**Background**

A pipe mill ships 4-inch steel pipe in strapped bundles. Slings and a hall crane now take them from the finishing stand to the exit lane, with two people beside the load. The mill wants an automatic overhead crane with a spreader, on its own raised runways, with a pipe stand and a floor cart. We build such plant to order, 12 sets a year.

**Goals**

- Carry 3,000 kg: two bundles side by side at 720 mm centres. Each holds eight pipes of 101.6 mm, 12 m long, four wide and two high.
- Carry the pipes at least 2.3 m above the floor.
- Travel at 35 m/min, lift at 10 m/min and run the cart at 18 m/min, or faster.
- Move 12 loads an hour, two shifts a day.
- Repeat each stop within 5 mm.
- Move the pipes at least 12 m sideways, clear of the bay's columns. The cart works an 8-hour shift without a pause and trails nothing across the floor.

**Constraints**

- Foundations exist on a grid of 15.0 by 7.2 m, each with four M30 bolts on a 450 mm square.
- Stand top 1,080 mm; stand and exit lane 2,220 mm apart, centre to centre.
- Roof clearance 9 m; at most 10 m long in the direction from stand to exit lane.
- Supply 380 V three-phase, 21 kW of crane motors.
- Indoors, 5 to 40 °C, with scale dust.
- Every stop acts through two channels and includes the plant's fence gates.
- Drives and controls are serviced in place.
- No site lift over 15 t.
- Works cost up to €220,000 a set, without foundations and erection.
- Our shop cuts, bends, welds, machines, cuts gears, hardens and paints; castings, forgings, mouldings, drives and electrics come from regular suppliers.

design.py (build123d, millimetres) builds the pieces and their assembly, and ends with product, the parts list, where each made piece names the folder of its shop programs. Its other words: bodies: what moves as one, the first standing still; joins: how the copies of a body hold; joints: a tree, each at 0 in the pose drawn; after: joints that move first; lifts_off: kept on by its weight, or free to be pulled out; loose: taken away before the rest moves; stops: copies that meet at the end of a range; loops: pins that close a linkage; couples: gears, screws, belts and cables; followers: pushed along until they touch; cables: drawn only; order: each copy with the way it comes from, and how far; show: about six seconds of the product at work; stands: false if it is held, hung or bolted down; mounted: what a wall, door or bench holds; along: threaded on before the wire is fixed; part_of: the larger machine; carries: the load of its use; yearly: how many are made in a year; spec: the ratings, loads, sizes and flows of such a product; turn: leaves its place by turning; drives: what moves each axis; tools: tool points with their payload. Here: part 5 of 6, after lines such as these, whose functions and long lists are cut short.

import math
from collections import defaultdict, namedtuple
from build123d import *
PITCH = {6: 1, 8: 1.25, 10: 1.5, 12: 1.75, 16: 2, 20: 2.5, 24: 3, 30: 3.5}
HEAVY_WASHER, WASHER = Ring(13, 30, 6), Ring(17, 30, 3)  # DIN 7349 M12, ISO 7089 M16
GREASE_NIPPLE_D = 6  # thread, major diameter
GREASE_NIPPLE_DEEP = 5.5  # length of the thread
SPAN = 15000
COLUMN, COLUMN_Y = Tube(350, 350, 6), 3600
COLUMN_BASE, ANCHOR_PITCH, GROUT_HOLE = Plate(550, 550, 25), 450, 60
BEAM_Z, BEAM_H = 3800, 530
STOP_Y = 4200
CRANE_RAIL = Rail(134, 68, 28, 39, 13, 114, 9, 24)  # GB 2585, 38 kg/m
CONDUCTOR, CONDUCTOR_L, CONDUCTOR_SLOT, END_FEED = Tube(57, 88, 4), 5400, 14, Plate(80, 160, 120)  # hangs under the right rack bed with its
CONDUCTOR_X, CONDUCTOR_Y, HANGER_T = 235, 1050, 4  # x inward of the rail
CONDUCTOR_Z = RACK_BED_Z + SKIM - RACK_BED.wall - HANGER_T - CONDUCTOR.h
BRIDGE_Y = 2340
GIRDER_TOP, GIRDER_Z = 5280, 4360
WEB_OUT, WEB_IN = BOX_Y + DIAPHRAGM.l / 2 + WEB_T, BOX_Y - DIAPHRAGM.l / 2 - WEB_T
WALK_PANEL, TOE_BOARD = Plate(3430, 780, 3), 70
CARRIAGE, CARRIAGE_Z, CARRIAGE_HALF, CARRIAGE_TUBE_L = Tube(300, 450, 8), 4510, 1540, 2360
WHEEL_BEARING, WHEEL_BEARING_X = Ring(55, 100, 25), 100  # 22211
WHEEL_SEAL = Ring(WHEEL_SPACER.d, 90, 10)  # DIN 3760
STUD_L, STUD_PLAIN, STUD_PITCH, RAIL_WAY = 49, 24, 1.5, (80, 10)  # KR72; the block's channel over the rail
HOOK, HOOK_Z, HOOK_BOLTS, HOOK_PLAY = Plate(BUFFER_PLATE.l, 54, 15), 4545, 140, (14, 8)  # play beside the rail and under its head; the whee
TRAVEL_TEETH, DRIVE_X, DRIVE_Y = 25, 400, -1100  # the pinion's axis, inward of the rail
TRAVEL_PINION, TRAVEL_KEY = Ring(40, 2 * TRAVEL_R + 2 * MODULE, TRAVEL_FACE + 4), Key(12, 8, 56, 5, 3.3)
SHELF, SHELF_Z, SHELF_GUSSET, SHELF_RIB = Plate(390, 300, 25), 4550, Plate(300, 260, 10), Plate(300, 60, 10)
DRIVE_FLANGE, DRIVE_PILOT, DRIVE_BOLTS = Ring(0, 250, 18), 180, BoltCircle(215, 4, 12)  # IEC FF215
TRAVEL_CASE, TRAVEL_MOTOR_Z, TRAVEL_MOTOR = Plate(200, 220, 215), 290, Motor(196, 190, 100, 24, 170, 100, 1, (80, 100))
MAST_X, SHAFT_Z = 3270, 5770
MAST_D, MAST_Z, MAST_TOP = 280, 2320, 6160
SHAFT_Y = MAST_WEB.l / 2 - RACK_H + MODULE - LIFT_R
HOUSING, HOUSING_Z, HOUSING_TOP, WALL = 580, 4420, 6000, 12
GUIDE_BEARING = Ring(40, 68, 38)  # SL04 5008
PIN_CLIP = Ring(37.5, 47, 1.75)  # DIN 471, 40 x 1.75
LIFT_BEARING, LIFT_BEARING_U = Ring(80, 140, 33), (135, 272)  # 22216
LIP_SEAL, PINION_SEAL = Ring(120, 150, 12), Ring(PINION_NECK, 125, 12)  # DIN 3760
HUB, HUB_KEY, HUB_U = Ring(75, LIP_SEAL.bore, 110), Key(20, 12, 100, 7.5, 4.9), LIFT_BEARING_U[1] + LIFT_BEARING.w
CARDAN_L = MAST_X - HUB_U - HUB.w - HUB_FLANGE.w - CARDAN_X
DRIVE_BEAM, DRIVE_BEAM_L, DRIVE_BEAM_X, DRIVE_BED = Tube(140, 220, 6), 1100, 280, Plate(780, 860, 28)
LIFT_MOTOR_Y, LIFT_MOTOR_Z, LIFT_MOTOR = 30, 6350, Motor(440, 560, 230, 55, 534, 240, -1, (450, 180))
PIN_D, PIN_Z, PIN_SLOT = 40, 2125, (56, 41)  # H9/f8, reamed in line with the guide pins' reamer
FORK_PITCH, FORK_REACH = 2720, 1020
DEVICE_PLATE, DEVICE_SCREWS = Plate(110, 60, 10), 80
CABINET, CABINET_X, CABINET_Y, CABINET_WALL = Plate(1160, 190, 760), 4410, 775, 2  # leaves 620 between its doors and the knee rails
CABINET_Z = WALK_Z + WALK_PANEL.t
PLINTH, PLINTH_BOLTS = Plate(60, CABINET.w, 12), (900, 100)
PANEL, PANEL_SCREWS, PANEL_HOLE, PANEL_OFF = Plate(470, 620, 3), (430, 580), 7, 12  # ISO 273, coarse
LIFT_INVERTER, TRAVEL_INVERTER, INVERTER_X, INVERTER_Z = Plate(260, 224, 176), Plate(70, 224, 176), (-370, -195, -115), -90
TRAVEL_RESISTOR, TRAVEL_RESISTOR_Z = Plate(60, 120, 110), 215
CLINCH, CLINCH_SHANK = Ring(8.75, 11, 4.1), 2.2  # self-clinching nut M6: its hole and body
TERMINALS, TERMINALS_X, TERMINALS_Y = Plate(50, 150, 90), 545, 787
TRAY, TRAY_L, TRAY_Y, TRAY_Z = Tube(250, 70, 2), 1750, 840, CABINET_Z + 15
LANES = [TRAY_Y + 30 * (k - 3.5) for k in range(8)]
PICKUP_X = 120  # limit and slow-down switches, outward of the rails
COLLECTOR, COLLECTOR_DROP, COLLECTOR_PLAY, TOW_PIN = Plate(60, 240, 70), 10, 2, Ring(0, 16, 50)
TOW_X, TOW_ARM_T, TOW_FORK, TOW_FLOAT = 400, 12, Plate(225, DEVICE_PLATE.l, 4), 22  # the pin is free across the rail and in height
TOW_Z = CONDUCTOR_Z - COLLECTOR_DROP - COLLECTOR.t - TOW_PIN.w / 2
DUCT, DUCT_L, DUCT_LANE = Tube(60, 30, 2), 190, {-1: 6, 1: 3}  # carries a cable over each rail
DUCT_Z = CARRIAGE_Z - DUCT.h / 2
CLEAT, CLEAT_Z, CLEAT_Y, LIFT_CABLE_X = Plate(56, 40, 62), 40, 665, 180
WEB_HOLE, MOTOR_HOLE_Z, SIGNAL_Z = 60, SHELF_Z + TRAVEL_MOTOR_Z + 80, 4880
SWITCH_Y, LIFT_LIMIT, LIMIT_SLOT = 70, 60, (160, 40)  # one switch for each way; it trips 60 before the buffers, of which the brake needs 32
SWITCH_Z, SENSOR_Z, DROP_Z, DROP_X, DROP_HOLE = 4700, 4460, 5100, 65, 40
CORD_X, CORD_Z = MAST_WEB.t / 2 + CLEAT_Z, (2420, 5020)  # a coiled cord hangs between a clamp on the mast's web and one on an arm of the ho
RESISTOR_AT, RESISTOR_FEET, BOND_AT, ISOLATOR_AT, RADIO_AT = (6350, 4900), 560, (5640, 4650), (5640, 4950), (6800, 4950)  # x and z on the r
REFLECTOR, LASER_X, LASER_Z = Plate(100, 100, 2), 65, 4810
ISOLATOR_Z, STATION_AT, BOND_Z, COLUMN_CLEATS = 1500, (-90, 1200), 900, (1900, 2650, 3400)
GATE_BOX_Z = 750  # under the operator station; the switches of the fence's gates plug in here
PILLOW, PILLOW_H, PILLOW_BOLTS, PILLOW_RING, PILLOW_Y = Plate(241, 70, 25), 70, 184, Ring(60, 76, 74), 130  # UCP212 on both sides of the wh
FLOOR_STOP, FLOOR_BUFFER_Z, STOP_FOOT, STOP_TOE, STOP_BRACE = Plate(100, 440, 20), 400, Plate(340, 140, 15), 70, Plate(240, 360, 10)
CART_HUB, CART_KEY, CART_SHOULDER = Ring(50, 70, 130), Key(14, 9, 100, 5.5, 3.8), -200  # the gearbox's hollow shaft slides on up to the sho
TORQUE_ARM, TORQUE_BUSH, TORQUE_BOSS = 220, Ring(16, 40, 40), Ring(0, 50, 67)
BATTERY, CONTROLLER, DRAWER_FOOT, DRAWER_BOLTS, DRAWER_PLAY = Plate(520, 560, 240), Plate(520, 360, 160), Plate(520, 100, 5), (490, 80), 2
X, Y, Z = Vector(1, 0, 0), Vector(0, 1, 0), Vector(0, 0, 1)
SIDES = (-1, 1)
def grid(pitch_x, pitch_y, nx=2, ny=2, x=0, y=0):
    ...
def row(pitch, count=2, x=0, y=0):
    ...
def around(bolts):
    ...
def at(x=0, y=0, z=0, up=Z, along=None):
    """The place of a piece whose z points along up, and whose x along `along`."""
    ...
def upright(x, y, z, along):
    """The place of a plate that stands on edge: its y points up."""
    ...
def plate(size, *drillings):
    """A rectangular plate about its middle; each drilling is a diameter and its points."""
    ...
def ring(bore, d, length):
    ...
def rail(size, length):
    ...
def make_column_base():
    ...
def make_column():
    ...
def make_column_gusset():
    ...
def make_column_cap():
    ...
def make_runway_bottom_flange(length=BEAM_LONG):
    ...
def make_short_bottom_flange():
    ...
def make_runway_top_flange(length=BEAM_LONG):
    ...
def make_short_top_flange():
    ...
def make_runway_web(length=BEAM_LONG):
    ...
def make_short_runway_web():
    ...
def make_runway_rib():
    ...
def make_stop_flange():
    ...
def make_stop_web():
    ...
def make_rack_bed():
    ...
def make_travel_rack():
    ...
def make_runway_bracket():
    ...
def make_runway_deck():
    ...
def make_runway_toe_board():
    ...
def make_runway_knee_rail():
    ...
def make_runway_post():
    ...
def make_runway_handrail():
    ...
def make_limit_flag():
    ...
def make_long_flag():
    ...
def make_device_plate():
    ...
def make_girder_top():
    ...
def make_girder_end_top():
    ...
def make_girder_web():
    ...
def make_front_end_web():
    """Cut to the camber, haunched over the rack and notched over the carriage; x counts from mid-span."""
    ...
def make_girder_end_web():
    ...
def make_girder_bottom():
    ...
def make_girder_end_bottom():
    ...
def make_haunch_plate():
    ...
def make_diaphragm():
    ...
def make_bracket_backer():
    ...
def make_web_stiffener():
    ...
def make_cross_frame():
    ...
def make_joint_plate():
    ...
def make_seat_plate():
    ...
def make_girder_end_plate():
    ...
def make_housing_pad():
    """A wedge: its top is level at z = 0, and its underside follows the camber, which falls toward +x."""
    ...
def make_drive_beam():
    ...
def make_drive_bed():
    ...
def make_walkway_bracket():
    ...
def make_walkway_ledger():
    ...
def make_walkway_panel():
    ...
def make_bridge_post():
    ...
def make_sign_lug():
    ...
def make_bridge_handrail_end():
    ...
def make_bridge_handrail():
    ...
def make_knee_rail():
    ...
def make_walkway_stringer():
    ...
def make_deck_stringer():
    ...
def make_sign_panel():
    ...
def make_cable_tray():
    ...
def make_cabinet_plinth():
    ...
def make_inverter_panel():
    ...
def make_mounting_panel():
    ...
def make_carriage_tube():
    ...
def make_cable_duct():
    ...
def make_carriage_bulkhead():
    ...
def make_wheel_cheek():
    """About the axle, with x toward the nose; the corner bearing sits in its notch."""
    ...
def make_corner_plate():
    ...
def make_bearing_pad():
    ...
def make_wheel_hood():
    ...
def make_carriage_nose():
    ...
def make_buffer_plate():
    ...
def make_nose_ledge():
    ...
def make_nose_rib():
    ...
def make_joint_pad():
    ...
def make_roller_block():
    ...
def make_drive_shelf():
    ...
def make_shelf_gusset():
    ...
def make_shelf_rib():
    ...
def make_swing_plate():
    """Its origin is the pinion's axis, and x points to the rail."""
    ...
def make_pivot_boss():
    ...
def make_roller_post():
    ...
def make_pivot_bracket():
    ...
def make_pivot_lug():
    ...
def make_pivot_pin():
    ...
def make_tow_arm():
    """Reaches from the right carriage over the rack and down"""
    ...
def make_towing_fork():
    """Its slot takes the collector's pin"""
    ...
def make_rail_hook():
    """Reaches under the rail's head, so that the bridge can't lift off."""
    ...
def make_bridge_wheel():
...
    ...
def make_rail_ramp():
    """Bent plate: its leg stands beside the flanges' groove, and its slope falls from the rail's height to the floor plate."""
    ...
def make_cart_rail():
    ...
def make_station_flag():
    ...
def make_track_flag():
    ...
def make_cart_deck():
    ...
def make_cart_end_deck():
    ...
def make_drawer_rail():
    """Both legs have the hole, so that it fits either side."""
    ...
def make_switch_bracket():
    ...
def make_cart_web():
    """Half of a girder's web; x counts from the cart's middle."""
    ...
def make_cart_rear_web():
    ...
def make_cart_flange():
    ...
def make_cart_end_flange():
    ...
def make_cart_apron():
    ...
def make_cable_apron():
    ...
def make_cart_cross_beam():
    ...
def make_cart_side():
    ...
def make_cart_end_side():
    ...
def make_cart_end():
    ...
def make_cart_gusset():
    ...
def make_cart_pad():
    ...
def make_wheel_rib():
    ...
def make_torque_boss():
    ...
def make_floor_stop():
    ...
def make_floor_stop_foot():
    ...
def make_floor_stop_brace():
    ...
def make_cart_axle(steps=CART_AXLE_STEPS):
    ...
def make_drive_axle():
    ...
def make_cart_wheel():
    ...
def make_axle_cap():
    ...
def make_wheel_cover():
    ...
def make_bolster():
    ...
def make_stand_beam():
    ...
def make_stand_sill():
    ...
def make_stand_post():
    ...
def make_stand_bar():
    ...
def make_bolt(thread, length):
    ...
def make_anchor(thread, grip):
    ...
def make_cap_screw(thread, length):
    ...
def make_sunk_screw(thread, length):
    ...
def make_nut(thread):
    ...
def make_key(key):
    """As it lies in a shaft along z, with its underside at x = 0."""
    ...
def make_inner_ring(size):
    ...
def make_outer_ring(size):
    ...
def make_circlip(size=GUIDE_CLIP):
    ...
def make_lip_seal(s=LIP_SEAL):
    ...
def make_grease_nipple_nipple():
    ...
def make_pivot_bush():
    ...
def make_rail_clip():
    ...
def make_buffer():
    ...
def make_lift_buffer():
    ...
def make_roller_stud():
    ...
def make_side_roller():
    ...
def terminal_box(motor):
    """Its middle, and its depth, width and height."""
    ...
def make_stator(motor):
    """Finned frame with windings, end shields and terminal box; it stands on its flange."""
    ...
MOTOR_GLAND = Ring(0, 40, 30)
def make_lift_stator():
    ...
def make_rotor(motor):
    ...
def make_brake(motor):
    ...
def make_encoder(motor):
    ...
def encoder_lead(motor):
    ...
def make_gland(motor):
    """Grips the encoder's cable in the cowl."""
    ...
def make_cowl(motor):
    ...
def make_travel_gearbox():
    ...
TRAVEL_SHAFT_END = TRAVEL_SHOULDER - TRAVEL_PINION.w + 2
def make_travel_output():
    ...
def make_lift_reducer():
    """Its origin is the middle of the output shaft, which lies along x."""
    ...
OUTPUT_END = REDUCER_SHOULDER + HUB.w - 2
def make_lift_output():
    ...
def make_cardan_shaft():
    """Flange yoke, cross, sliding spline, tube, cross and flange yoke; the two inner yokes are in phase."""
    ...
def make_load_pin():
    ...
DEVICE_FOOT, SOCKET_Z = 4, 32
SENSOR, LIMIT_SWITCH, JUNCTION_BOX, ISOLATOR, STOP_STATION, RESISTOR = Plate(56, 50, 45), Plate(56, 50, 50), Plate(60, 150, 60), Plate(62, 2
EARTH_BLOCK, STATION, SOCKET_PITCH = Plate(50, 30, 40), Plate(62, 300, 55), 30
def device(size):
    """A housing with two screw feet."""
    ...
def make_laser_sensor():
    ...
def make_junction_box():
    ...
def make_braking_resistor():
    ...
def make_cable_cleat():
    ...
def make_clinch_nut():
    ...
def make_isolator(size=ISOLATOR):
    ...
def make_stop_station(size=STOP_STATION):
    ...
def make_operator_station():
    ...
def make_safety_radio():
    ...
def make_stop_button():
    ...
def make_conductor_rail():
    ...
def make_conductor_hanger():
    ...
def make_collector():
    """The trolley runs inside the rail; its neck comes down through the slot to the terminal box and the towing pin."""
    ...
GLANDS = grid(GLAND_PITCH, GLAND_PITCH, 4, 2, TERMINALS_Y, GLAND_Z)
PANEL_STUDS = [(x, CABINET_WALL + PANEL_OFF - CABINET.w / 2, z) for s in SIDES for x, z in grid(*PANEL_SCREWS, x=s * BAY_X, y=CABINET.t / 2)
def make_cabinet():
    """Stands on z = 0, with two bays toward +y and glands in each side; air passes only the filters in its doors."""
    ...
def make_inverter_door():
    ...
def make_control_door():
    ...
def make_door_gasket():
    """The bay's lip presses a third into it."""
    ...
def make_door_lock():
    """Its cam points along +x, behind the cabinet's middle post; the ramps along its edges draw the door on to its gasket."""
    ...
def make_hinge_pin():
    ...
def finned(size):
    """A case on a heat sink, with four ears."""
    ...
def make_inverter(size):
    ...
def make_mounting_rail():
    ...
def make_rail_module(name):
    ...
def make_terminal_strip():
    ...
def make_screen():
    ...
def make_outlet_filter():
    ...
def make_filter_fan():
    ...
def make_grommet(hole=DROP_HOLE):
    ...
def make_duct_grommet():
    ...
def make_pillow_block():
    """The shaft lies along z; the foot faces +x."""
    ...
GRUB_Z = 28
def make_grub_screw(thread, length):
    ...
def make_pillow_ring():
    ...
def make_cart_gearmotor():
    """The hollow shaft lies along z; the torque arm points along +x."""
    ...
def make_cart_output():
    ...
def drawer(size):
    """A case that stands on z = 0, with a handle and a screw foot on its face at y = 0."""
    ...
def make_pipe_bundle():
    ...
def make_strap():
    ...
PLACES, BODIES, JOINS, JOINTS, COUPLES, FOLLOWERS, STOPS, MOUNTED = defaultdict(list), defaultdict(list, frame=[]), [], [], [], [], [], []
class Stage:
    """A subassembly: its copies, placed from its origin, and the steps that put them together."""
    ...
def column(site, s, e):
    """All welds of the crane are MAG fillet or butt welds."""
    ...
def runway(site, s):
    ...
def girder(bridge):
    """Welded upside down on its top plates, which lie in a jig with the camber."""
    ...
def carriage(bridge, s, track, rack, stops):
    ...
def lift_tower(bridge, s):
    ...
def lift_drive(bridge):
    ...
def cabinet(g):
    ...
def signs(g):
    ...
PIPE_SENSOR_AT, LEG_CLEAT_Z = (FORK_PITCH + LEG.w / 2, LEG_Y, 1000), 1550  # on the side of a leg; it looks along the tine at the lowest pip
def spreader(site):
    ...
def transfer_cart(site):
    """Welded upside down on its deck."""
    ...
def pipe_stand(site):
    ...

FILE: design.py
def erect():
    site, bridge = Stage("site", "frame"), Stage("bridge", "bridge", (0, BRIDGE_Y, 0))
    girder(bridge)
    lift_drive(bridge)
    for s in SIDES:
        for e in SIDES:
            column(site, s, e)
        carriage(bridge, s, *runway(site, s))
        lift_tower(bridge, s)
    cabinet(bridge)
    signs(bridge)
    site.take(bridge, Z, 3300)
    for s in SIDES:
        for e in SIDES:
            x, face = s * SPAN / 2, BRIDGE_Y + e * CARRIAGE_HALF
            site.put("Rail hook", upright(x, face + e * HOOK.t / 2, HOOK_Z, X * -s), X * -s, body="bridge")
            site.put("Bolt M16x35", [at(u, face + e * HOOK.t, HOOK_Z, Y * e) for u, _ in row(HOOK_BOLTS, x=x)], Y * e, 60, body="bridge")
    fork = at(SPAN / 2 - TOW_X, BRIDGE_Y + CONDUCTOR_Y, TOW_Z)
    site.put("Towing fork", fork, -Z, body="bridge")
    site.put("Screw M6x12", [fork * at(x, y, -TOW_FORK.t / 2, -Z) for x, y in grid(0, DEVICE_SCREWS, 1, 2)], -Z, body="bridge")
    spreader(site)
    pipe_stand(site)
    transfer_cart(site)
    return site.steps


ORDER = erect()


def copies(name, piece):
    return [place * piece for place in PLACES[name]]


if __name__ == "__main__":
    assembly = Compound(children=[
        *copies("Girder top", make_girder_top()),  # Girder top
        *copies("Girder end top", make_girder_end_top()),  # Girder end top

        *copies("Diaphragm", make_diaphragm()),  # Diaphragm
        *copies("Girder web", make_girder_web()),  # Girder web
        *copies("Web stiffener", make_web_stiffener()),  # Web stiffener
        *copies("Front end web", make_front_end_web()),  # Front end web
        *copies("Girder end web", make_girder_end_web()),  # Girder end web
        *copies("Cross frame", make_cross_frame()),  # Cross frame
        *copies("Bracket backer", make_bracket_backer()),  # Bracket backer
        *copies("Girder bottom", make_girder_bottom()),  # Girder bottom
        *copies("Girder end bottom", make_girder_end_bottom()),  # Girder end bottom
        *copies("Haunch plate", make_haunch_plate()),  # Haunch plate
        *copies("Seat plate", make_seat_plate()),  # Seat plate
        *copies("Joint plate", make_joint_plate()),  # Joint plate
        *copies("Girder end plate", make_girder_end_plate()),  # Girder end plate
        *copies("Housing pad", make_housing_pad()),  # Housing pad
        *copies("Cable cleat", make_cable_cleat()),  # Cable cleat
        *copies("Drive beam", make_drive_beam()),  # Drive beam
        *copies("Drive bed", make_drive_bed()),  # Drive bed
        *copies("Walkway ledger", make_walkway_ledger()),  # Walkway ledger
        *copies("Walkway bracket", make_walkway_bracket()),  # Walkway bracket
        *copies("Walkway stringer", make_walkway_stringer()),  # Walkway stringer
        *copies("Walkway panel", make_walkway_panel()),  # Walkway panel
        *copies("Bridge post", make_bridge_post()),  # Bridge post
        *copies("Sign lug", make_sign_lug()),  # Sign lug
        *copies("Bridge handrail", make_bridge_handrail()),  # Bridge handrail
        *copies("Bridge handrail end", make_bridge_handrail_end()),  # Bridge handrail end
        *copies("Knee rail", make_knee_rail()),  # Knee rail
        *copies("Cable tray", make_cable_tray()),  # Cable tray
        *copies("Cabinet plinth", make_cabinet_plinth()),  # Cabinet plinth
        *copies("Device plate", make_device_plate()),  # Device plate
        *copies("Web grommet", make_grommet(WEB_HOLE)),  # Web grommet
        *copies("Column base", make_column_base()),  # Column base
        *copies("Column", make_column()),  # Column
        *copies("Column gusset", make_column_gusset()),  # Column gusset
        *copies("Column cap", make_column_cap()),  # Column cap
        *copies("Anchor M30", make_anchor(30, COLUMN_BASE.t)),  # Anchor M30
        *copies("Runway bottom flange", make_runway_bottom_flange()),  # Runway bottom flange
        *copies("Short bottom flange", make_short_bottom_flange()),  # Short bottom flange
        *copies("Runway web", make_runway_web()),  # Runway web
        *copies("Short runway web", make_short_runway_web()),  # Short runway web
        *copies("Runway top flange", make_runway_top_flange()),  # Runway top flange
        *copies("Short top flange", make_short_top_flange()),  # Short top flange
        *copies("Runway rib", make_runway_rib()),  # Runway rib
        *copies("Rack bed", make_rack_bed()),  # Rack bed
        *copies("Stop web", make_stop_web()),  # Stop web
        *copies("Stop flange", make_stop_flange()),  # Stop flange
        *copies("Runway bracket", make_runway_bracket()),  # Runway bracket
        *copies("Deck stringer", make_deck_stringer()),  # Deck stringer
        *copies("Runway deck", make_runway_deck()),  # Runway deck
        *copies("Runway toe board", make_runway_toe_board()),  # Runway toe board
        *copies("Runway knee rail", make_runway_knee_rail()),  # Runway knee rail
        *copies("Runway post", make_runway_post()),  # Runway post
        *copies("Runway handrail", make_runway_handrail()),  # Runway handrail
        *copies("Limit flag", make_limit_flag()),  # Limit flag
        *copies("Long flag", make_long_flag()),  # Long flag
        *copies("Crane rail", rail(CRANE_RAIL, 2 * STOP_Y - 40)),  # Crane rail
        *copies("Rail clip", make_rail_clip()),  # Rail clip
        *copies("Travel rack", make_travel_rack()),  # Travel rack
        *copies("Rack washer", ring(*HEAVY_WASHER)),  # Rack washer
        *copies("Screw M12x80", make_cap_screw(12, 80)),  # Screw M12x80
        *copies("Reflector", plate(REFLECTOR)),  # Reflector
        *copies("Bolt M20x55", make_bolt(20, 55)),  # Bolt M20x55
        *copies("Nut M20", make_nut(20)),  # Nut M20
        *copies("Carriage tube", make_carriage_tube()),  # Carriage tube
        *copies("Joint pad", make_joint_pad()),  # Joint pad
        *copies("Carriage bulkhead", make_carriage_bulkhead()),  # Carriage bulkhead
        *copies("Wheel cheek", make_wheel_cheek()),  # Wheel cheek
        *copies("Wheel hood", make_wheel_hood()),  # Wheel hood
        *copies("Carriage nose", make_carriage_nose()),  # Carriage nose
        *copies("Buffer plate", make_buffer_plate()),  # Buffer plate
        *copies("Nose ledge", make_nose_ledge()),  # Nose ledge
        *copies("Nose rib", make_nose_rib()),  # Nose rib
        *copies("Corner plate", make_corner_plate()),  # Corner plate
        *copies("Bearing pad", make_bearing_pad()),  # Bearing pad
        *copies("Drive shelf", make_drive_shelf()),  # Drive shelf
        *copies("Shelf gusset", make_shelf_gusset()),  # Shelf gusset
        *copies("Shelf rib", make_shelf_rib()),  # Shelf rib
        *copies("Swing plate", make_swing_plate()),  # Swing plate
        *copies("Pivot boss", make_pivot_boss()),  # Pivot boss
        *copies("Roller post", make_roller_post()),  # Roller post
        *copies("Pivot bracket", make_pivot_bracket()),  # Pivot bracket
        *copies("Pivot lug", make_pivot_lug()),  # Pivot lug
        *copies("Pivot pin", make_pivot_pin()),  # Pivot pin
        *copies("Pivot bush", make_pivot_bush()),  # Pivot bush
        *copies("Tow arm", make_tow_arm()),  # Tow arm
        *copies("Towing fork", make_towing_fork()),  # Towing fork
        *copies("Cable duct", make_cable_duct()),  # Cable duct
        *copies("Roller block", make_roller_block()),  # Roller block
        *copies("Laser sensor", make_laser_sensor()),  # Laser sensor
        *copies("Screw M6x12", make_cap_screw(6, 12)),  # Screw M6x12
        *copies("Side roller", make_side_roller()),  # Side roller
        *copies("Roller stud", make_roller_stud()),  # Roller stud
        *copies("Duct grommet", make_duct_grommet()),  # Duct grommet
        *copies("Travel limit switch", device(LIMIT_SWITCH)),  # Travel limit switch
        *copies("Slow-down switch", device(LIMIT_SWITCH)),  # Slow-down switch
        *copies("Bridge wheel", make_bridge_wheel()),  # Bridge wheel
        *copies("Wheel shaft", make_wheel_shaft()),  # Wheel shaft
        *copies("Wheel spacer", make_wheel_spacer()),  # Wheel spacer
        *copies("Corner bearing box", make_corner_bearing_box()),  # Corner bearing box
        *copies("Wheel seal", make_lip_seal(WHEEL_SEAL)),  # Wheel seal
        *copies("Grease nipple", make_grease_nipple_nipple()),  # Grease nipple
        *copies("Wheel bearing inner ring", make_inner_ring(WHEEL_BEARING)),  # Wheel bearing inner ring
        *copies("Wheel bearing outer ring", make_outer_ring(WHEEL_BEARING)),  # Wheel bearing outer ring
        *copies("Axle cover", make_axle_cover()),  # Axle cover
        *copies("Bolt M8x25", make_bolt(8, 25)),  # Bolt M8x25
        *copies("Bolt M12x40", make_bolt(12, 40)),  # Bolt M12x40
        *copies("Buffer", make_buffer()),  # Buffer
        *copies("Travel output", make_travel_output()),  # Travel output
        *copies("Travel rotor", make_rotor(TRAVEL_MOTOR)),  # Travel rotor
        *copies("Travel gearbox", make_travel_gearbox()),  # Travel gearbox
        *copies("Travel stator", make_stator(TRAVEL_MOTOR)),  # Travel stator
        *copies("Travel brake", make_brake(TRAVEL_MOTOR)),  # Travel brake
        *copies("Travel encoder", make_encoder(TRAVEL_MOTOR)),  # Travel encoder
        *copies("Travel cowl", make_cowl(TRAVEL_MOTOR)),  # Travel cowl
        *copies("Travel gland", make_gland(TRAVEL_MOTOR)),  # Travel gland
        *copies("Bolt M12x35", make_bolt(12, 35)),  # Bolt M12x35
        *copies("Travel key", make_key(TRAVEL_KEY)),  # Travel key
        *copies("Travel pinion", make_travel_pinion()),  # Travel pinion
        *copies("Pinion washer", make_pinion_washer()),  # Pinion washer
        *copies("Bolt M12x30", make_bolt(12, 30)),  # Bolt M12x30
        *copies("Bolt M24x45", make_bolt(24, 45)),  # Bolt M24x45
        *copies("Housing face", make_housing_face()),  # Housing face
        *copies("Housing outer wall", make_housing_outer_wall()),  # Housing outer wall
        *copies("Bearing plate", make_bearing_plate()),  # Bearing plate
        *copies("Stop ledge", make_stop_ledge()),  # Stop ledge
        *copies("Housing inner wall", make_housing_inner_wall()),  # Housing inner wall
        *copies("Housing base", make_housing_base()),  # Housing base
        *copies("Housing gusset", make_housing_gusset()),  # Housing gusset
        *copies("Housing floor", make_housing_floor()),  # Housing floor
        *copies("Stop strap", make_stop_strap()),  # Stop strap
        *copies("Housing roof", make_housing_roof()),  # Housing roof
        *copies("Mast web", make_mast_web()),  # Mast web
        *copies("Mast flange", make_mast_flange()),  # Mast flange
        *copies("Mast foot", make_mast_foot()),  # Mast foot
        *copies("Shear block", make_shear_block()),  # Shear block
        *copies("Mast head", make_mast_head()),  # Mast head
        *copies("Cap skirt", make_cap_skirt()),  # Cap skirt
        *copies("Cap facet", make_cap_facet()),  # Cap facet
        *copies("Cap tip", make_cap_tip()),  # Cap tip
        *copies("Lift rack", make_lift_rack()),  # Lift rack
        *copies("Screw M12x30", make_cap_screw(12, 30)),  # Screw M12x30
        *copies("Slide rail", make_slide_rail()),  # Slide rail
        *copies("Rail seat", make_rail_seat()),  # Rail seat
        *copies("Sunk screw M10x30", make_sunk_screw(10, 30)),  # Sunk screw M10x30
        *copies("Stop block", make_stop_block()),  # Stop block
        *copies("Lift buffer", make_lift_buffer()),  # Lift buffer
        *copies("Bolt M12x100", make_bolt(12, 100)),  # Bolt M12x100
        *copies("Clevis plate", make_clevis_plate()),  # Clevis plate
        *copies("Clevis lug", make_clevis_lug()),  # Clevis lug
        *copies("Bolt M20x45", make_bolt(20, 45)),  # Bolt M20x45
        *copies("Guide frame", make_guide_frame()),  # Guide frame
        *copies("Guide cheek", make_guide_cheek()),  # Guide cheek
        *copies("Guide wheel", make_guide_wheel()),  # Guide wheel
        *copies("Guide bearing inner ring", make_inner_ring(GUIDE_BEARING)),  # Guide bearing inner ring
        *copies("Guide bearing outer ring", make_outer_ring(GUIDE_BEARING)),  # Guide bearing outer ring
        *copies("Circlip", make_circlip()),  # Circlip
        *copies("Guide spacer", make_guide_spacer()),  # Guide spacer
        *copies("Guide pin", make_guide_pin()),  # Guide pin
        *copies("Pin circlip", make_circlip(PIN_CLIP)),  # Pin circlip
        *copies("Guide shim", make_guide_shim()),  # Guide shim
        *copies("Thin shim", make_thin_shim()),  # Thin shim
        *copies("Cartridge", make_cartridge()),  # Cartridge
        *copies("Lift pinion", make_lift_pinion()),  # Lift pinion
        *copies("Lift bearing inner ring", make_inner_ring(LIFT_BEARING)),  # Lift bearing inner ring
        *copies("Lift bearing outer ring", make_outer_ring(LIFT_BEARING)),  # Lift bearing outer ring
        *copies("Lift spacer", make_lift_spacer()),  # Lift spacer
        *copies("Hub key", make_key(HUB_KEY)),  # Hub key
        *copies("Cartridge cover", make_cartridge_cover()),  # Cartridge cover
        *copies("Lip seal", make_lip_seal()),  # Lip seal
        *copies("Pinion seal", make_lip_seal(PINION_SEAL)),  # Pinion seal
        *copies("Bolt M16x60", make_bolt(16, 60)),  # Bolt M16x60
        *copies("Coupling hub", make_coupling_hub()),  # Coupling hub
        *copies("Hub washer", make_hub_washer()),  # Hub washer
        *copies("Bolt M16x35", make_bolt(16, 35)),  # Bolt M16x35
        *copies("Lift limit switch", device(LIMIT_SWITCH)),  # Lift limit switch
        *copies("Junction box", make_junction_box()),  # Junction box
        *copies("Cord arm", make_cord_arm()),  # Cord arm
        *copies("Grommet", make_grommet()),  # Grommet
        *copies("Bolt M20x35", make_bolt(20, 35)),  # Bolt M20x35
        *copies("Earth block", device(EARTH_BLOCK)),  # Earth block
        *copies("Isolator", make_isolator()),  # Isolator
        *copies("Stop station", make_stop_station()),  # Stop station
        *copies("Operator station", make_operator_station()),  # Operator station
        *copies("Safety radio", make_safety_radio()),  # Safety radio
        *copies("Conductor hanger", make_conductor_hanger()),  # Conductor hanger
        *copies("Conductor rail", make_conductor_rail()),  # Conductor rail
        *copies("Collector", make_collector()),  # Collector
        *copies("Lift output", make_lift_output()),  # Lift output
        *copies("Lift rotor", make_rotor(LIFT_MOTOR)),  # Lift rotor
        *copies("Lift reducer", make_lift_reducer()),  # Lift reducer
        *copies("Lift stator", make_lift_stator()),  # Lift stator
        *copies("Lift brake", make_brake(LIFT_MOTOR)),  # Lift brake
        *copies("Lift encoder", make_encoder(LIFT_MOTOR)),  # Lift encoder
        *copies("Lift cowl", make_cowl(LIFT_MOTOR)),  # Lift cowl
        *copies("Lift gland", make_gland(LIFT_MOTOR)),  # Lift gland
        *copies("Bolt M24x60", make_bolt(24, 60)),  # Bolt M24x60
        *copies("Cardan shaft", make_cardan_shaft()),  # Cardan shaft
        *copies("Bolt M20x50", make_bolt(20, 50)),  # Bolt M20x50
        *copies("Cabinet", make_cabinet()),  # Cabinet
        *copies("Terminal strip", make_terminal_strip()),  # Terminal strip
        *copies("Bolt M10x12", make_bolt(10, 12)),  # Bolt M10x12
        *copies("Mounting panel", make_mounting_panel()),  # Mounting panel
        *copies("Inverter panel", make_inverter_panel()),  # Inverter panel
        *copies("Inverter door", make_inverter_door()),  # Inverter door
        *copies("Control door", make_control_door()),  # Control door
        *copies("Door gasket", make_door_gasket()),  # Door gasket
        *copies("Door lock", make_door_lock()),  # Door lock
        *copies("Hinge pin", make_hinge_pin()),  # Hinge pin
        *copies("Clinch nut", make_clinch_nut()),  # Clinch nut
        *copies("Lift inverter", make_inverter(LIFT_INVERTER)),  # Lift inverter
        *copies("Travel inverter", make_inverter(TRAVEL_INVERTER)),  # Travel inverter
        *copies("Travel resistor", finned(TRAVEL_RESISTOR)),  # Travel resistor
        *copies("Mounting rail", make_mounting_rail()),  # Mounting rail
        *copies("Screw M6x8", make_cap_screw(6, 8)),  # Screw M6x8
        *copies("Breaker", make_rail_module("Breaker")),  # Breaker
        *copies("Contactor", make_rail_module("Contactor")),  # Contactor
        *copies("Brake contactor", make_rail_module("Brake contactor")),  # Brake contactor
        *copies("Power supply", make_rail_module("Power supply")),  # Power supply
        *copies("Safety relay", make_rail_module("Safety relay")),  # Safety relay
        *copies("PLC", make_rail_module("PLC")),  # PLC
        *copies("Network switch", make_rail_module("Network switch")),  # Network switch
        *copies("Control breaker", make_rail_module("Control breaker")),  # Control breaker
        *copies("Travel breaker", make_rail_module("Travel breaker")),  # Travel breaker
        *copies("Earth terminal", make_rail_module("Earth terminal")),  # Earth terminal
        *copies("Screen", make_screen()),  # Screen
        *copies("Filter fan", make_filter_fan()),  # Filter fan
        *copies("Outlet filter", make_outlet_filter()),  # Outlet filter
        *copies("Stop button", make_stop_button()),  # Stop button
        *copies("Bolt M8x12", make_bolt(8, 12)),  # Bolt M8x12
        *copies("Braking resistor", make_braking_resistor()),  # Braking resistor
        *copies("Sign panel", make_sign_panel()),  # Sign panel
        *copies("Rail hook", make_rail_hook()),  # Rail hook
        *copies("Spreader flange", make_spreader_flange()),  # Spreader flange
        *copies("Spreader rib", make_spreader_rib()),  # Spreader rib
        *copies("Spreader web", make_spreader_web()),  # Spreader web
        *copies("Saddle", make_saddle()),  # Saddle
        *copies("Slotted saddle", make_slotted_saddle()),  # Slotted saddle
        *copies("Arm bottom", make_arm_bottom()),  # Arm bottom
        *copies("Arm web", make_arm_web()),  # Arm web
        *copies("Arm rib", make_arm_rib()),  # Arm rib
        *copies("Arm top", make_arm_top()),  # Arm top
        *copies("Fork leg", make_fork_leg()),  # Fork leg
        *copies("Fork tine", make_fork_tine()),  # Fork tine
        *copies("Tine lip", make_tine_lip()),  # Tine lip
        *copies("Tine pad", make_tine_pad()),  # Tine pad
        *copies("Load pin", make_load_pin()),  # Load pin
        *copies("Keeper plate", make_keeper_plate()),  # Keeper plate
        *copies("Bolt M10x20", make_bolt(10, 20)),  # Bolt M10x20
        *copies("Stand beam", make_stand_beam()),  # Stand beam
        *copies("Stand sill", make_stand_sill()),  # Stand sill
        *copies("Stand post", make_stand_post()),  # Stand post
        *copies("Stand bar", make_stand_bar()),  # Stand bar
        *copies("Pipe bundle", make_pipe_bundle()),  # Pipe bundle
        *copies("Strap", make_strap()),  # Strap
        *copies("Cart rail", make_cart_rail()),  # Cart rail
        *copies("Track plate", make_track_plate()),  # Track plate
        *copies("Track edge plate", make_track_edge_plate()),  # Track edge plate
        *copies("Rail ramp", make_rail_ramp()),  # Rail ramp
        *copies("Station flag", make_station_flag()),  # Station flag
        *copies("Track flag", make_track_flag()),  # Track flag
        *copies("Floor stop", make_floor_stop()),  # Floor stop
        *copies("Floor stop foot", make_floor_stop_foot()),  # Floor stop foot
        *copies("Floor stop brace", make_floor_stop_brace()),  # Floor stop brace
        *copies("Anchor M16", make_anchor(16, STOP_FOOT.t)),  # Anchor M16
        *copies("Cart deck", make_cart_deck()),  # Cart deck
        *copies("Cart end deck", make_cart_end_deck()),  # Cart end deck
        *copies("Cart web", make_cart_web()),  # Cart web
        *copies("Cart rear web", make_cart_rear_web()),  # Cart rear web
        *copies("Cart flange", make_cart_flange()),  # Cart flange
        *copies("Cart end flange", make_cart_end_flange()),  # Cart end flange
        *copies("Cart apron", make_cart_apron()),  # Cart apron
        *copies("Cable apron", make_cable_apron()),  # Cable apron
        *copies("Cart cross beam", make_cart_cross_beam()),  # Cart cross beam
        *copies("Cart gusset", make_cart_gusset()),  # Cart gusset
        *copies("Cart pad", make_cart_pad()),  # Cart pad
        *copies("Wheel rib", make_wheel_rib()),  # Wheel rib
        *copies("Torque boss", make_torque_boss()),  # Torque boss
        *copies("Drawer rail", make_drawer_rail()),  # Drawer rail
        *copies("Switch bracket", make_switch_bracket()),  # Switch bracket
        *copies("Cart switch", device(LIMIT_SWITCH)),  # Cart switch
        *copies("Battery isolator", make_isolator(STOP_STATION)),  # Battery isolator
        *copies("Cart end", make_cart_end()),  # Cart end
        *copies("Cart side", make_cart_side()),  # Cart side
        *copies("Cart end side", make_cart_end_side()),  # Cart end side
        *copies("Charging socket", device(STOP_STATION)),  # Charging socket
        *copies("Bolster", make_bolster()),  # Bolster
        *copies("Coach screw", make_bolt(12, 100)),  # Coach screw
        *copies("Cart axle", make_cart_axle()),  # Cart axle
        *copies("Pillow block ring", make_pillow_ring()),  # Pillow block ring
        *copies("Pillow block", make_pillow_block()),  # Pillow block
        *copies("Grub screw M10x10", make_grub_screw(10, 10)),  # Grub screw M10x10
        *copies("Cart key", make_key(CART_KEY)),  # Cart key
        *copies("Cart wheel", make_cart_wheel()),  # Cart wheel
        *copies("Axle cap", make_axle_cap()),  # Axle cap
        *copies("Washer M16", ring(*WASHER)),  # Washer M16
        *copies("Bolt M16x45", make_bolt(16, 45)),  # Bolt M16x45
        *copies("Drive axle", make_drive_axle()),  # Drive axle
        *copies("Cart output", make_cart_output()),  # Cart output
        *copies("Cart gearmotor", make_cart_gearmotor()),  # Cart gearmotor
        *copies("Torque bush", ring(*TORQUE_BUSH)),  # Torque bush
        *copies("Battery", drawer(BATTERY)),  # Battery
        *copies("Cart controller", drawer(CONTROLLER)),  # Cart controller
        *copies("Wheel cover", make_wheel_cover()),  # Wheel cover
        *copies("Bolt M8x20", make_bolt(8, 20)),  # Bolt M8x20
        *copies("Nut M8", make_nut(8)),  # Nut M8
    ])


# ---------------------------------------------------------------- Pieces, cables and the product

S355, S235, C45, CRMO = "structural steel S355", "mild steel S235", "steel C45", "alloy steel 42CrMo4"
GREY_BLUE, YELLOW, ORANGE, CORAL, BLUE, SLATE = "#7fa6b8 paint", "#ffc222 paint", "#ff8a28 paint", "#ff7850 paint", "#2262ae paint", "#748796 paint"
STEEL, GREY, RED, BLACK, TRACK_GREY = "bright steel", "#8c8c8c paint", "#e5482e plastic", "#2b2b26 paint", "#4d4641 paint"


def made(material, finish, names):
    return {name: {"folder": name.lower().replace(" ", "_"), "material": material, "finish": finish} for name in names.split(", ")}


def bought(name, material, finish, kg, **more):
    return {"bought": name, "material": material, "finish": finish, "grams": round(1000 * kg), **more}


def thread(male, d, start, finish, pitch=None):
    return {"male": male, "d": d, "pitch": pitch or PITCH[d], "from": list(start), "to": list(finish)}


def bearing(piece, name, kg):
    return {f"{piece} {part} ring": bought(name, "bearing steel 100Cr6", STEEL, kg * share) for part, share in (("inner", 0.6), ("outer", 0.4))}


LIFT_UNIT = "helical-bevel gearbox 34.4:1, double output 75, with brake motor 15 kW 730 rpm 380 V, spring brake 445 N m and encoder"
TRAVEL_UNIT = "helical gearbox 17:1, flange 250, extended bearing hub, with brake motor 3 kW 1430 rpm 380 V, spring brake 28 N m and encoder"
CART_UNIT = "shaft-mounted gearbox 59:1, bore 50, with torque arm, DC brake motor 48 V 0.4 kW 1500 rpm and encoder"
ENCLOSURE = "steel control cabinet 1160 x 760 x 190, IP54, with cable glands and terminal strips"
CABINET_DOOR = "cabinet door 550 x 730 with gasket, earth stud and quarter-turn key lock"
CONDUCTOR_SET = "enclosed conductor rail, 10 poles, 80 A, 5.4 m, with end feed and collector trolley"
TRACK_ROLLER, PILLOW_BLOCK = "stud track roller bearing KR72, 72 x 29", "pillow block ball bearing, bore 60, centre height 70, two M16 at 184"
STANDARDS = {"Bolt": "ISO4017", "Screw": "ISO4762", "Sunk screw": "ISO10642", "Grub screw": "ISO4026", "Nut": "ISO4032", "Washer": "ISO7089"}

PIECES = {
    **made(S355, GREY_BLUE, "Column base, Column, Column gusset, Column cap, Runway rib, Stop flange, Stop web"),
    **made(S355, GREY_BLUE, "Runway bottom flange, Short bottom flange, Runway top flange, Short top flange, Runway web, Short runway web"),
    **made(S235, GREY_BLUE, "Runway bracket, Deck stringer, Runway deck, Runway toe board, Runway knee rail, Runway post, Runway handrail, Limit flag, Long flag"),
    **made(S355, "#a8927c paint", "Rack bed"),
    **made(S355, YELLOW, "Girder top, Girder end top, Girder web, Girder end web, Front end web, Girder bottom, Girder end bottom"),
    **made(S355, YELLOW, "Haunch plate, Diaphragm, Bracket backer, Web stiffener, Cross frame, Joint plate, Seat plate, Girder end plate"),
    **made(S355, YELLOW, "Carriage tube, Carriage bulkhead, Wheel cheek, Wheel hood, Carriage nose, Joint pad, Roller block, Drive shelf, Shelf gusset, Shelf rib, Rail hook"),
    **made(S355, YELLOW, "Buffer plate, Nose ledge, Nose rib, Corner plate, Bearing pad, Corner bearing box"),
    **made(S355, YELLOW, "Swing plate, Pivot boss, Roller post, Pivot bracket, Pivot lug, Tow arm, Towing fork"),
    **made(S355, YELLOW, "Housing pad, Housing face, Housing outer wall, Housing inner wall, Bearing plate, Housing floor, Housing roof, Stop ledge, Stop strap"),
    **made(S355, YELLOW, "Housing base, Housing gusset, Guide frame, Guide shim, Guide cheek, Mast flange, Mast web, Mast foot, Mast head, Shear block, Rail seat"),
    **made(S235, YELLOW, "Walkway ledger, Walkway bracket, Walkway panel, Walkway stringer, Bridge post, Sign lug, Cable duct, Bridge handrail end, Bridge handrail, Knee rail, Cable tray, Cabinet plinth"),
    **made(S235, YELLOW, "Cap skirt, Cap facet, Cap tip, Device plate, Cart deck, Cart end deck, Cart side, Cart end side, Cart end, Cart gusset, Wheel cover"),
    **made(S355, BLACK, "Cart web, Cart rear web, Cart flange, Cart end flange, Cart apron, Cable apron, Cart cross beam, Cart pad, Wheel rib, Torque boss, Drawer rail"),
    **made(S355, BLACK, "Switch bracket, Floor stop, Floor stop foot, Floor stop brace"),
    **made(S355, TRACK_GREY, "Cart rail, Station flag, Track flag"),
    **made(S235, TRACK_GREY, "Track plate, Track edge plate, Rail ramp"),
    **made(S355, ORANGE, "Spreader flange, Spreader web, Spreader rib, Saddle, Slotted saddle, Keeper plate, Arm top, Arm bottom, Arm web, Arm rib, Fork leg, Fork tine, Tine lip"),
    **made(S355, ORANGE, "Drive beam, Drive bed, Stop block"),
    **made(S355, GREY, "Clevis plate, Clevis lug"),
    **made(S235, BLUE, "Sign panel, Stand beam, Stand sill, Stand post, Stand bar"),
    **made("galvanised steel DX51D", "zinc steel", "Mounting panel, Inverter panel, Thin shim"),
    **made(C45, STEEL, "Travel rack, Wheel shaft, Wheel spacer, Guide pin, Pivot pin, Guide spacer, Lift spacer, Cart axle, Drive axle, Axle cap, Pinion washer, Hub washer"),
    **made(C45, YELLOW, "Axle cover, Cartridge, Cartridge cover"),
    **made(CRMO, CORAL, "Coupling hub"),
    **made(CRMO, STEEL, "Bridge wheel, Guide wheel, Cart wheel, Travel pinion, Lift pinion, Lift rack"),
    **made("wear steel 450 HB", STEEL, "Slide rail"),
    **made("rubber NBR", "#ff9a60 rubber", "Tine pad"),
    **made("pine", "#d98c45 pine", "Bolster"),
    **made(S235, YELLOW, "Cord arm"),
    **{name: {"bought": f"{STANDARDS[kind]} {size}"} for name in PLACES for kind, _, size in [name.rpartition(" ")] if kind in STANDARDS},
    "Anchor M30": bought("cast-in foundation bolt M30 with nut", "steel", "zinc steel", 0.5, hosted=True, threads=[thread(True, 30, (0, 0, 0), (0, 0, -COLUMN_BASE.t))]),
    "Anchor M16": bought("bonded floor anchor bolt M16 with nut", "steel", "zinc steel", 0.08, hosted=True, threads=[thread(True, 16, (0, 0, 0), (0, 0, -STOP_FOOT.t))]),
    "Coach screw": bought("coach screw DIN571 12x100", "steel", "zinc steel", 0.08, threads=[thread(True, 12, (0, 0, -10), (0, 0, -100), -5)]),
    **{name: bought(f"parallel key {k.w} x {k.h} x {k.l} with round ends, DIN 6885", C45, STEEL, 7.4e-6 * k.w * k.h * k.l)
       for name, k in (("Travel key", TRAVEL_KEY), ("Hub key", HUB_KEY), ("Cart key", CART_KEY))},
    **bearing("Wheel bearing", "spherical roller bearing 22211, 55 x 100 x 25", 0.82),
    **bearing("Lift bearing", "spherical roller bearing 22216, 80 x 140 x 33", 2.05),
    **bearing("Guide bearing", "sealed double-row cylindrical roller bearing SL04 5008 C3, 40 x 68 x 38", 0.55),
    "Circlip": bought("bore circlip DIN 472 68 x 2.5, groove 71 x 2.65", "spring steel", "blackened steel", 0.02, flexible=True),
    "Pin circlip": bought("shaft circlip DIN 471 40 x 1.75, groove 37.5", "spring steel", "blackened steel", 0.007, flexible=True),
    "Rack washer": bought("heavy washer DIN 7349, 13 x 30 x 6", "steel", "zinc steel", 0.027),
    "Lip seal": bought("shaft seal DIN3760 A 120 x 150 x 12", "rubber NBR", "black rubber", 0.1),
    "Pinion seal": bought("shaft seal DIN3760 A 95 x 125 x 12", "rubber NBR", "black rubber", 0.08),
    "Wheel seal": bought("shaft seal DIN3760 A 68 x 90 x 10", "rubber NBR", "black rubber", 0.04),
    "Grease nipple": bought("grease nipple M6, DIN 71412 A, straight", "zinc steel", "zinc steel", 0.003, threads=[thread(True, GREASE_NIPPLE_D, (0, 0, -GREASE_NIPPLE_DEEP), (0, 0, 0))]),
    "Pivot bush": bought("flanged composite plain bush 40 x 44 x 26, ISO 3547", "steel", "grey steel", 0.06),
    "Torque bush": bought("bonded rubber bush 16 x 40 x 40 with steel sleeves", "rubber NR on steel", "black rubber", 0.14),
    "Side roller": bought(TRACK_ROLLER, "bearing steel 100Cr6", STEEL, 0.45),
    "Roller stud": bought(TRACK_ROLLER, "bearing steel 100Cr6", STEEL, 0.35, threads=[thread(True, 24, (0, 0, STUD_PLAIN), (0, 0, STUD_L), STUD_PITCH)]),
    "Pillow block": bought(PILLOW_BLOCK, "cast iron", "green paint", 4),
    "Pillow block ring": bought(PILLOW_BLOCK, "bearing steel 100Cr6", STEEL, 0.7, threads=[thread(False, 10, (-PILLOW_RING.d / 2, 0, GRUB_Z), (-PILLOW_RING.bore / 2, 0, GRUB_Z))]),
    "Crane rail": bought("crane rail 38 kg/m GB 2585, 8.4 m", "steel", GREY_BLUE, 325),
    "Rail clip": bought("weld-on crane rail clip with M16 clamping bolt", S355, GREY_BLUE, 0.9),
    "Buffer": bought("polyurethane crane buffer 130 x 220, stud M20", "polyurethane on steel", RED, 4.5, threads=[thread(True, 20, (0, 0, 0), (0, 0, -20))]),
    "Lift buffer": bought("polyurethane buffer 70 x 80, stud M12", "polyurethane on steel", RED, 0.35, threads=[thread(True, 12, (0, 0, 0), (0, 0, -20))]),
    "Cardan shaft": bought(f"cardan shaft with sliding spline, flanges 285, {CARDAN_L} long", "steel", CORAL, 210),
    "Lift reducer": bought(LIFT_UNIT, "cast iron", SLATE, 290),
    "Lift output": bought(LIFT_UNIT, "steel", STEEL, 90, threads=[thread(False, 16, (0, 0, s * OUTPUT_END), (0, 0, s * (OUTPUT_END - 36))) for s in SIDES]),
    "Lift stator": bought(LIFT_UNIT, "cast iron", SLATE, 175),
    "Lift rotor": bought(LIFT_UNIT, "steel", STEEL, 75),
    "Lift brake": bought(LIFT_UNIT, "steel", "blackened steel", 28),
    "Lift encoder": bought(LIFT_UNIT, "aluminium", "black paint", 1),
    "Lift cowl": bought(LIFT_UNIT, "steel", "#93a3b0 paint", 7),
    "Lift gland": bought(LIFT_UNIT, "brass", "nickel", 0.02),
    "Travel gland": bought(TRAVEL_UNIT, "brass", "nickel", 0.02),
    "Travel gearbox": bought(TRAVEL_UNIT, "cast iron", SLATE, 32, threads=[thread(False, 12, (x, y, 0), (x, y, DRIVE_FLANGE.w)) for x, y in around(DRIVE_BOLTS)]),
    "Travel output": bought(TRAVEL_UNIT, "steel", STEEL, 11, threads=[thread(False, 12, (0, 0, TRAVEL_SHAFT_END), (0, 0, TRAVEL_SHAFT_END + 28))]),
    "Travel stator": bought(TRAVEL_UNIT, "aluminium", SLATE, 17),
    "Travel rotor": bought(TRAVEL_UNIT, "steel", STEEL, 8),
    "Travel brake": bought(TRAVEL_UNIT, "steel", "blackened steel", 4),
    "Travel encoder": bought(TRAVEL_UNIT, "aluminium", "black paint", 0.2),
    "Travel cowl": bought(TRAVEL_UNIT, "steel", "#93a3b0 paint", 1.2),
    "Cart gearmotor": bought(CART_UNIT, "cast iron", BLACK, 48),
    "Cart output": bought(CART_UNIT, "steel", STEEL, 6),
    "Battery": bought("traction battery 48 V 160 Ah, lithium iron phosphate, in a steel drawer case with protection circuit, thermistor and fuse", "steel", "black paint", 80),
    "Cart controller": bought("DC motor controller 48 V, 4 x 25 A, in a drawer case, with two contactors, brake outputs, and encoder and limit inputs", "aluminium", "black paint", 12),
    "Cabinet": bought(ENCLOSURE, "steel", "light grey paint", 30, threads=[thread(False, 6, (x, y, z), (x, y - PANEL_OFF, z)) for x, y, z in PANEL_STUDS]),
    "Inverter door": bought(CABINET_DOOR, "steel", "light grey paint", 6.3),
    "Control door": bought(CABINET_DOOR, "steel", "light grey paint", 5.5),
    "Door gasket": bought(CABINET_DOOR, "foam", "black rubber", 0.04),
    "Door lock": bought(CABINET_DOOR, "zinc", "chrome", 0.1),
    "Hinge pin": bought("grooved hinge pin 8 x 80 with head", "steel", "zinc steel", 0.034),
    "Terminal strip": bought(ENCLOSURE, "PA6 V0", "grey plastic", 0.8),
    "Lift inverter": bought("frequency inverter 380 V 18.5 kW 38 A with brake chopper, brake output and safe torque off", "PC-ABS V0", "dark grey plastic", 6),
    "Travel inverter": bought("frequency inverter 380 V 4 kW 10 A with brake chopper, brake output and safe torque off", "PC-ABS V0", "dark grey plastic", 1.5),
    "Travel resistor": bought("braking resistor 100 ohm 200 W in a finned case, with thermal cut-out", "aluminium", "aluminium", 1.2),
    **{name: bought(f"{what}, with DIN rail clip", "PA6 V0", "light grey plastic", kg) for name, what, kg in (
        ("Breaker", "circuit breaker 4-pole 400 V 63 A", 0.5), ("Contactor", "main contactor 400 V 65 A, coil 24 V", 0.9), ("Power supply", "power supply 380 V to 24 V 10 A", 0.9),
        ("Safety relay", "two-channel safety relay 24 V with limit inputs and speed monitor", 0.4), ("Brake contactor", "brake contactor 400 V 12 A, coil 24 V", 0.35),
        ("PLC", "PLC 24 V with encoder and load-cell inputs", 0.6), ("Network switch", "wireless network switch 24 V", 0.3),
        ("Control breaker", "circuit breaker 3-pole 400 V 4 A", 0.35), ("Travel breaker", "circuit breaker 3-pole 400 V 25 A", 0.35), ("Earth terminal", "earth terminal 35 mm2", 0.12))},
    "Clinch nut": bought("knurled self-clinching nut M6 for a hole of 8.75", "steel", "zinc steel", 0.003, threads=[thread(False, 6, (0, 0, -CLINCH.w), (0, 0, CLINCH_SHANK))]),
    "Earth block": bought("earthing terminal block 16 mm2", "brass", "brass", 0.5),
    "Charging socket": bought("battery charging socket 48 V 80 A with lid", "PA6 V0", "grey plastic", 0.3),

    "Cable cleat": bought("weld-on cable clamp for 8 to 22 mm", S235, "zinc steel", 0.4),
    "Mounting rail": bought("DIN rail 35 x 7.5, EN 60715", "steel", "zinc steel", 0.16),
    "Screen": bought("touch screen 10 inch 24 V with panel clip", "PC-ABS V0", "black plastic", 1.2),
    "Stop button": bought("emergency stop button 22 mm, 2 NC, with panel clip", "PA6 V0", RED, 0.06),
    "Filter fan": bought("filter fan 24 V 60 W, 550 m3/h, cut-out 223, with panel clip", "PC-ABS V0", "light grey plastic", 1.6),
    "Outlet filter": bought("outlet filter grille, cut-out 223, with panel clip", "PC-ABS V0", "light grey plastic", 0.6),
    "Grommet": bought("push-in cable grommet for a hole of 40", "rubber EPDM", "black rubber", 0.012),
    "Duct grommet": bought("push-in cable grommet for tube 60 x 30", "rubber EPDM", "black rubber", 0.024),
    "Web grommet": bought("push-in cable grommet for a hole of 60", "rubber EPDM", "black rubber", 0.02),
    "Stop station": bought("emergency stop station, 40 mm head, 2 NC", "PC V0", "yellow plastic", 0.2),
    "Operator station": bought("operator station 24 V: emergency stop, 2 NC, and start, reset and jog switches on AS-i", "PC V0", "yellow plastic", 0.8),
    "Safety radio": bought("two-way safety radio link 24 to 48 V, two channels", "PC V0", "grey plastic", 0.3),
    "Battery isolator": bought("lockable battery isolator switch 48 V 125 A, enclosed", "PC V0", "light grey plastic", 0.4),
    "Isolator": bought("lockable fused isolator switch 400 V 63 A, enclosed", "PC V0", "light grey plastic", 1.2),
    "Braking resistor": bought("braking resistor 32 ohm 4 kW in a guard, with thermal cut-out", "steel", "zinc steel", 7),
    "Conductor rail": bought(CONDUCTOR_SET, "PVC", "#5f7c8a plastic", 18),
    "Conductor hanger": bought("weld-on hanger clip for conductor rail", S235, GREY_BLUE, 0.2),
    "Collector": bought(CONDUCTOR_SET, "PA6 V0", "black plastic", 2),
    "Laser sensor": bought("laser distance sensor 24 V, 10 m, 1 mm", "aluminium", "black paint", 0.3),
    "Reflector": bought("self-adhesive laser reflector 100 x 100", "acrylic", "white plastic", 0.025),
    **{name: bought("inductive limit switch 24 V, two channels", "PBT-GF30", "black plastic", 0.2) for name in ("Travel limit switch", "Slow-down switch", "Cart switch")},
    "Lift limit switch": bought("photoelectric limit switch 24 V, two channels", "PBT-GF30", "black plastic", 0.2),
    "Junction box": bought("sensor junction box 24 V with keyed M12 sockets", "PBT-GF30", "grey plastic", 0.4),
    "Load pin": bought("load measuring pin 40 f8, 150 kN both ways, a bridge for each shear plane, 24 V", "stainless steel", STEEL, 3.1),
    "Pipe bundle": bought("bundle of eight steel pipes 101.6 x 6.5 x 12000", "steel", "#6f6864 paint", 1463, prop=True),
    "Strap": bought("steel strapping band 32 x 0.8", "steel", "blackened steel", 0.23, prop=True, flexible=True),
}


def cable(d, finish, corners, body="bridge", origin=(0, BRIDGE_Y, 0), then=None):
    """Straight runs with bends of 3.5 diameters. `then` names the corner from which another body carries it, and that body."""
    corners = [Vector(origin) + Vector(corner) for corner in corners]
    ways = [(b - a).normalized() for a, b in zip(corners, corners[1:])]
    points = [(0, corners[0], ways[0])]
    for k, (before, after) in enumerate(zip(ways, ways[1:]), 1):
        lead = 3.5 * d * math.tan(math.radians(before.get_angle(after)) / 2)
        points += [(k, corners[k] - before * lead, before), (k, corners[k] + after * lead, after)][:2 if lead > 0.1 else 1]
    points.append((len(ways), corners[-1], ways[-1]))
    return {"d": d, "finish": finish, "through": [[then[1] if then and k >= then[0] else body, list(point), list(way)] for k, point, way in points]}


POWER, SIGNAL, EARTH = "black rubber", "grey rubber", "green rubber"


def tray_run(s, lane, x, z=None):
    """From the terminal strip on one side of the cabinet, through its gland, along the tray and up."""
    y, (gland_y, gland_z) = LANES[lane], GLANDS[lane]
    start = [(CABINET_X + s * out, gland_y, CABINET_Z + PLINTH.t + gland_z) for out in (TERMINALS_X + TERMINALS.l / 2, CABINET.l / 2 + 50)]
    return start + [(CABINET_X + s * (CABINET.l / 2 + 350), y, TRAY_Z), (x, y, TRAY_Z)] + ([(x, y, z)] if z else [])


def web_run(lane, place, reach):
    """From the tray up into the side of a device on the rear web, which lies this far from its middle."""
    (x, z), y = place, WEB_OUT + DEVICE_PLATE.t + SOCKET_Z
    riser = x + reach + math.copysign(90, reach)
    return [(riser, LANES[lane], TRAY_Z), (riser, y, z), (x + reach, y, z)]


def duct_run(s):
    """On from the tray, over the rail, to what hangs under the carriage."""
    x, y = s * (SPAN / 2 + PICKUP_X), LANES[DUCT_LANE[s]]
    return tray_run(s, DUCT_LANE[s], s * 2 * WALK_PANEL.l) + [(s * (SPAN / 2 - DRIVE_X), y, DUCT_Z), (x, y, DUCT_Z), (x, LIMIT_SWITCH.l / 2, DUCT_Z)]


def supply_cables():
    origin, y, feed = (SPAN / 2, 0, 0), COLUMN_Y + COLUMN.h / 2 + CLEAT_Z, CONDUCTOR_Z + CONDUCTOR.h - END_FEED.t
    (x, z), high, low = STATION_AT, BEAM_Z - 150, BEAM_Z - 240
    gate_y = COLUMN_Y + COLUMN.h / 2 + DEVICE_PLATE.t + SOCKET_Z

    def from_cabinet(lane, *device):
        return tray_run(1, lane, 0)[:-1] + web_run(lane, *device)

    def to_collector(d, finish, lane, run):
        box, riser, beside, height = SPAN / 2 - CONDUCTOR_X - COLLECTOR.l / 2, SPAN / 2 - TOW_X - 120, LANES[lane] + 100, CONDUCTOR_Z - COLLECTOR_DROP - COLLECTOR.t / 2
        return cable(d, finish, run + [(riser, LANES[lane], TRAY_Z), (riser, beside, height), (box, beside, height)], then=(len(run) + 1, "collector"))

    return [cable(22, POWER, [(0, y, ISOLATOR_Z + ISOLATOR.w / 2), (0, y, high), (-CONDUCTOR_X, y, high), (-CONDUCTOR_X, y, feed)], "frame", origin),
            to_collector(22, POWER, 5, web_run(5, ISOLATOR_AT, ISOLATOR.w / 2)[::-1]),
            cable(22, POWER, from_cabinet(5, ISOLATOR_AT, -ISOLATOR.w / 2)),
            # both channels of the gates' switches, from their junction box to the operator station
            cable(12, SIGNAL, [(x, gate_y, GATE_BOX_Z + JUNCTION_BOX.w / 2), (x, gate_y, z - STATION.w / 2)], "frame", origin),
            # the pilot cable, from the operator station to the end feed and from the collector to the cabinet
            cable(12, SIGNAL, [(x, y, z + STATION.w / 2), (x, y, low), (-CONDUCTOR_X, y + 50, low), (-CONDUCTOR_X, y + 50, feed)], "frame", origin),
            to_collector(12, SIGNAL, 4, tray_run(1, 4, 0)[:-1]),
            cable(8, SIGNAL, from_cabinet(1, RADIO_AT, -STOP_STATION.w / 2)),
            cable(10, POWER, from_cabinet(6, RESISTOR_AT, -RESISTOR.l / 2)),
            cable(8, EARTH, [(ISOLATOR.l / 2, y, ISOLATOR_Z - 80), (90, y, ISOLATOR_Z - 80), (90, y, BOND_Z), (EARTH_BLOCK.l / 2, y, BOND_Z)], "frame", origin),
            cable(8, EARTH, tray_run(1, 7, *BOND_AT) + [(BOND_AT[0], WEB_OUT + DEVICE_PLATE.t + EARTH_BLOCK.t, BOND_AT[1])])]


def lift_cables():
    (out, _, high), (_, _, tall) = terminal_box(LIFT_MOTOR)
    lead, axis, deck, behind, beside = encoder_lead(LIFT_MOTOR), SHAFT_Y + LIFT_MOTOR_Y, GIRDER_TOP + CLEAT_Z, DRIVE_BEAM_L / 2 + 20, LIFT_CABLE_X
    neck, box, top, close = LIFT_MOTOR_Z - 65, LIFT_MOTOR_Z + high - tall / 2 - MOTOR_GLAND.w, LIFT_MOTOR_Z + lead[2], axis + LIFT_MOTOR.d / 2 + 42
    front = axis - out - MOTOR_GLAND.d / 2
    return [cable(20, POWER, tray_run(-1, 1, beside, deck) + [(beside, behind, deck), (beside, behind, neck), (beside, front, neck), (0, front, neck), (0, front, box)]),
            cable(8, SIGNAL, tray_run(-1, 2, 0, deck) + [(0, behind, deck), (0, behind, neck), (0, close, neck), (0, close, top), (0, axis - lead[0], top)])]


def travel_cables(s, lanes):
    (out, _, _), (depth, _, _) = terminal_box(TRAVEL_MOTOR)
    x, lead, low, high = s * (SPAN / 2 - DRIVE_X), encoder_lead(TRAVEL_MOTOR), MOTOR_HOLE_Z - 12, MOTOR_HOLE_Z + 14
    top = SHELF_Z + TRAVEL_MOTOR_Z + lead[2]
    return [cable(14, POWER, tray_run(s, lanes[0], x, low) + [(x, DRIVE_Y + out + depth / 2, low)]),
            cable(8, SIGNAL, tray_run(s, lanes[1], x, high) + [(x, DRIVE_Y + 160, high), (x, DRIVE_Y + 160, top), (x, DRIVE_Y + lead[0], top)])]


def mast_cables(s, lane):
    x, drop, behind = s * (MAST_X + HOUSING / 2 + SOCKET_Z), s * (MAST_X + DROP_X), HOUSING / 2 + 50
    cord = [(s * (MAST_X + CORD_X), 0, z) for z in (DROP_Z, CORD_Z[1] - CLEAT.w / 2, CORD_Z[0] + CLEAT.w / 2, CORD_Z[0] - CLEAT.w)]
    return [cable(12, SIGNAL, tray_run(-1, lane, s * MAST_X, SIGNAL_Z) + [(s * MAST_X, behind, SIGNAL_Z), (x, behind, SIGNAL_Z), (x, JUNCTION_BOX.l / 2, SIGNAL_Z)]),
            *[cable(6, SIGNAL, [(x, e * SOCKET_PITCH / 2, SIGNAL_Z - JUNCTION_BOX.w / 2), (x, e * SOCKET_PITCH / 2, SWITCH_Z), (x, e * (SWITCH_Y - LIMIT_SWITCH.l / 2), SWITCH_Z)]) for e in SIDES],
            cable(6, SIGNAL, [(x, -JUNCTION_BOX.l / 2, SIGNAL_Z), (x, -2 * SWITCH_Y, SIGNAL_Z), (x, -2 * SWITCH_Y, SENSOR_Z), (x, -SENSOR.l / 2, SENSOR_Z)]),
            cable(8, SIGNAL, [(x, 0, SIGNAL_Z + JUNCTION_BOX.w / 2), (x, 0, DROP_Z), *cord, (drop, 0, MAST_Z), (drop, 0, PIN_Z), (s * (MAST_X + PIN_D / 2), 0, PIN_Z)], then=(4, "spreader"))]


def sensor_cables():
    inside, y, z = CARRIAGE.w / 2 + 70 - SPAN / 2, CARRIAGE_HALF + DEVICE_PLATE.w / 2, LASER_Z + SENSOR.t / 2
    leg_side, pipe_y, pipe_z = PIPE_SENSOR_AT
    pipe_x, over = leg_side + CLEAT_Z, PIN_Z - 60
    return [*[cable(8, SIGNAL, duct_run(s)) for s in SIDES],
            cable(8, SIGNAL, tray_run(-1, 7, inside, z) + [(inside, y, z), (LASER_X + (SENSOR.l - SPAN) / 2, y, z)]),
            cable(8, SIGNAL, [(MAST_X - PIN_D / 2, PIN_D, PIN_Z), (FORK_PITCH, PIN_D, over), (FORK_PITCH, pipe_y, over), (pipe_x, pipe_y, over), (pipe_x, pipe_y, pipe_z + SENSOR.l / 2)], "spreader")]
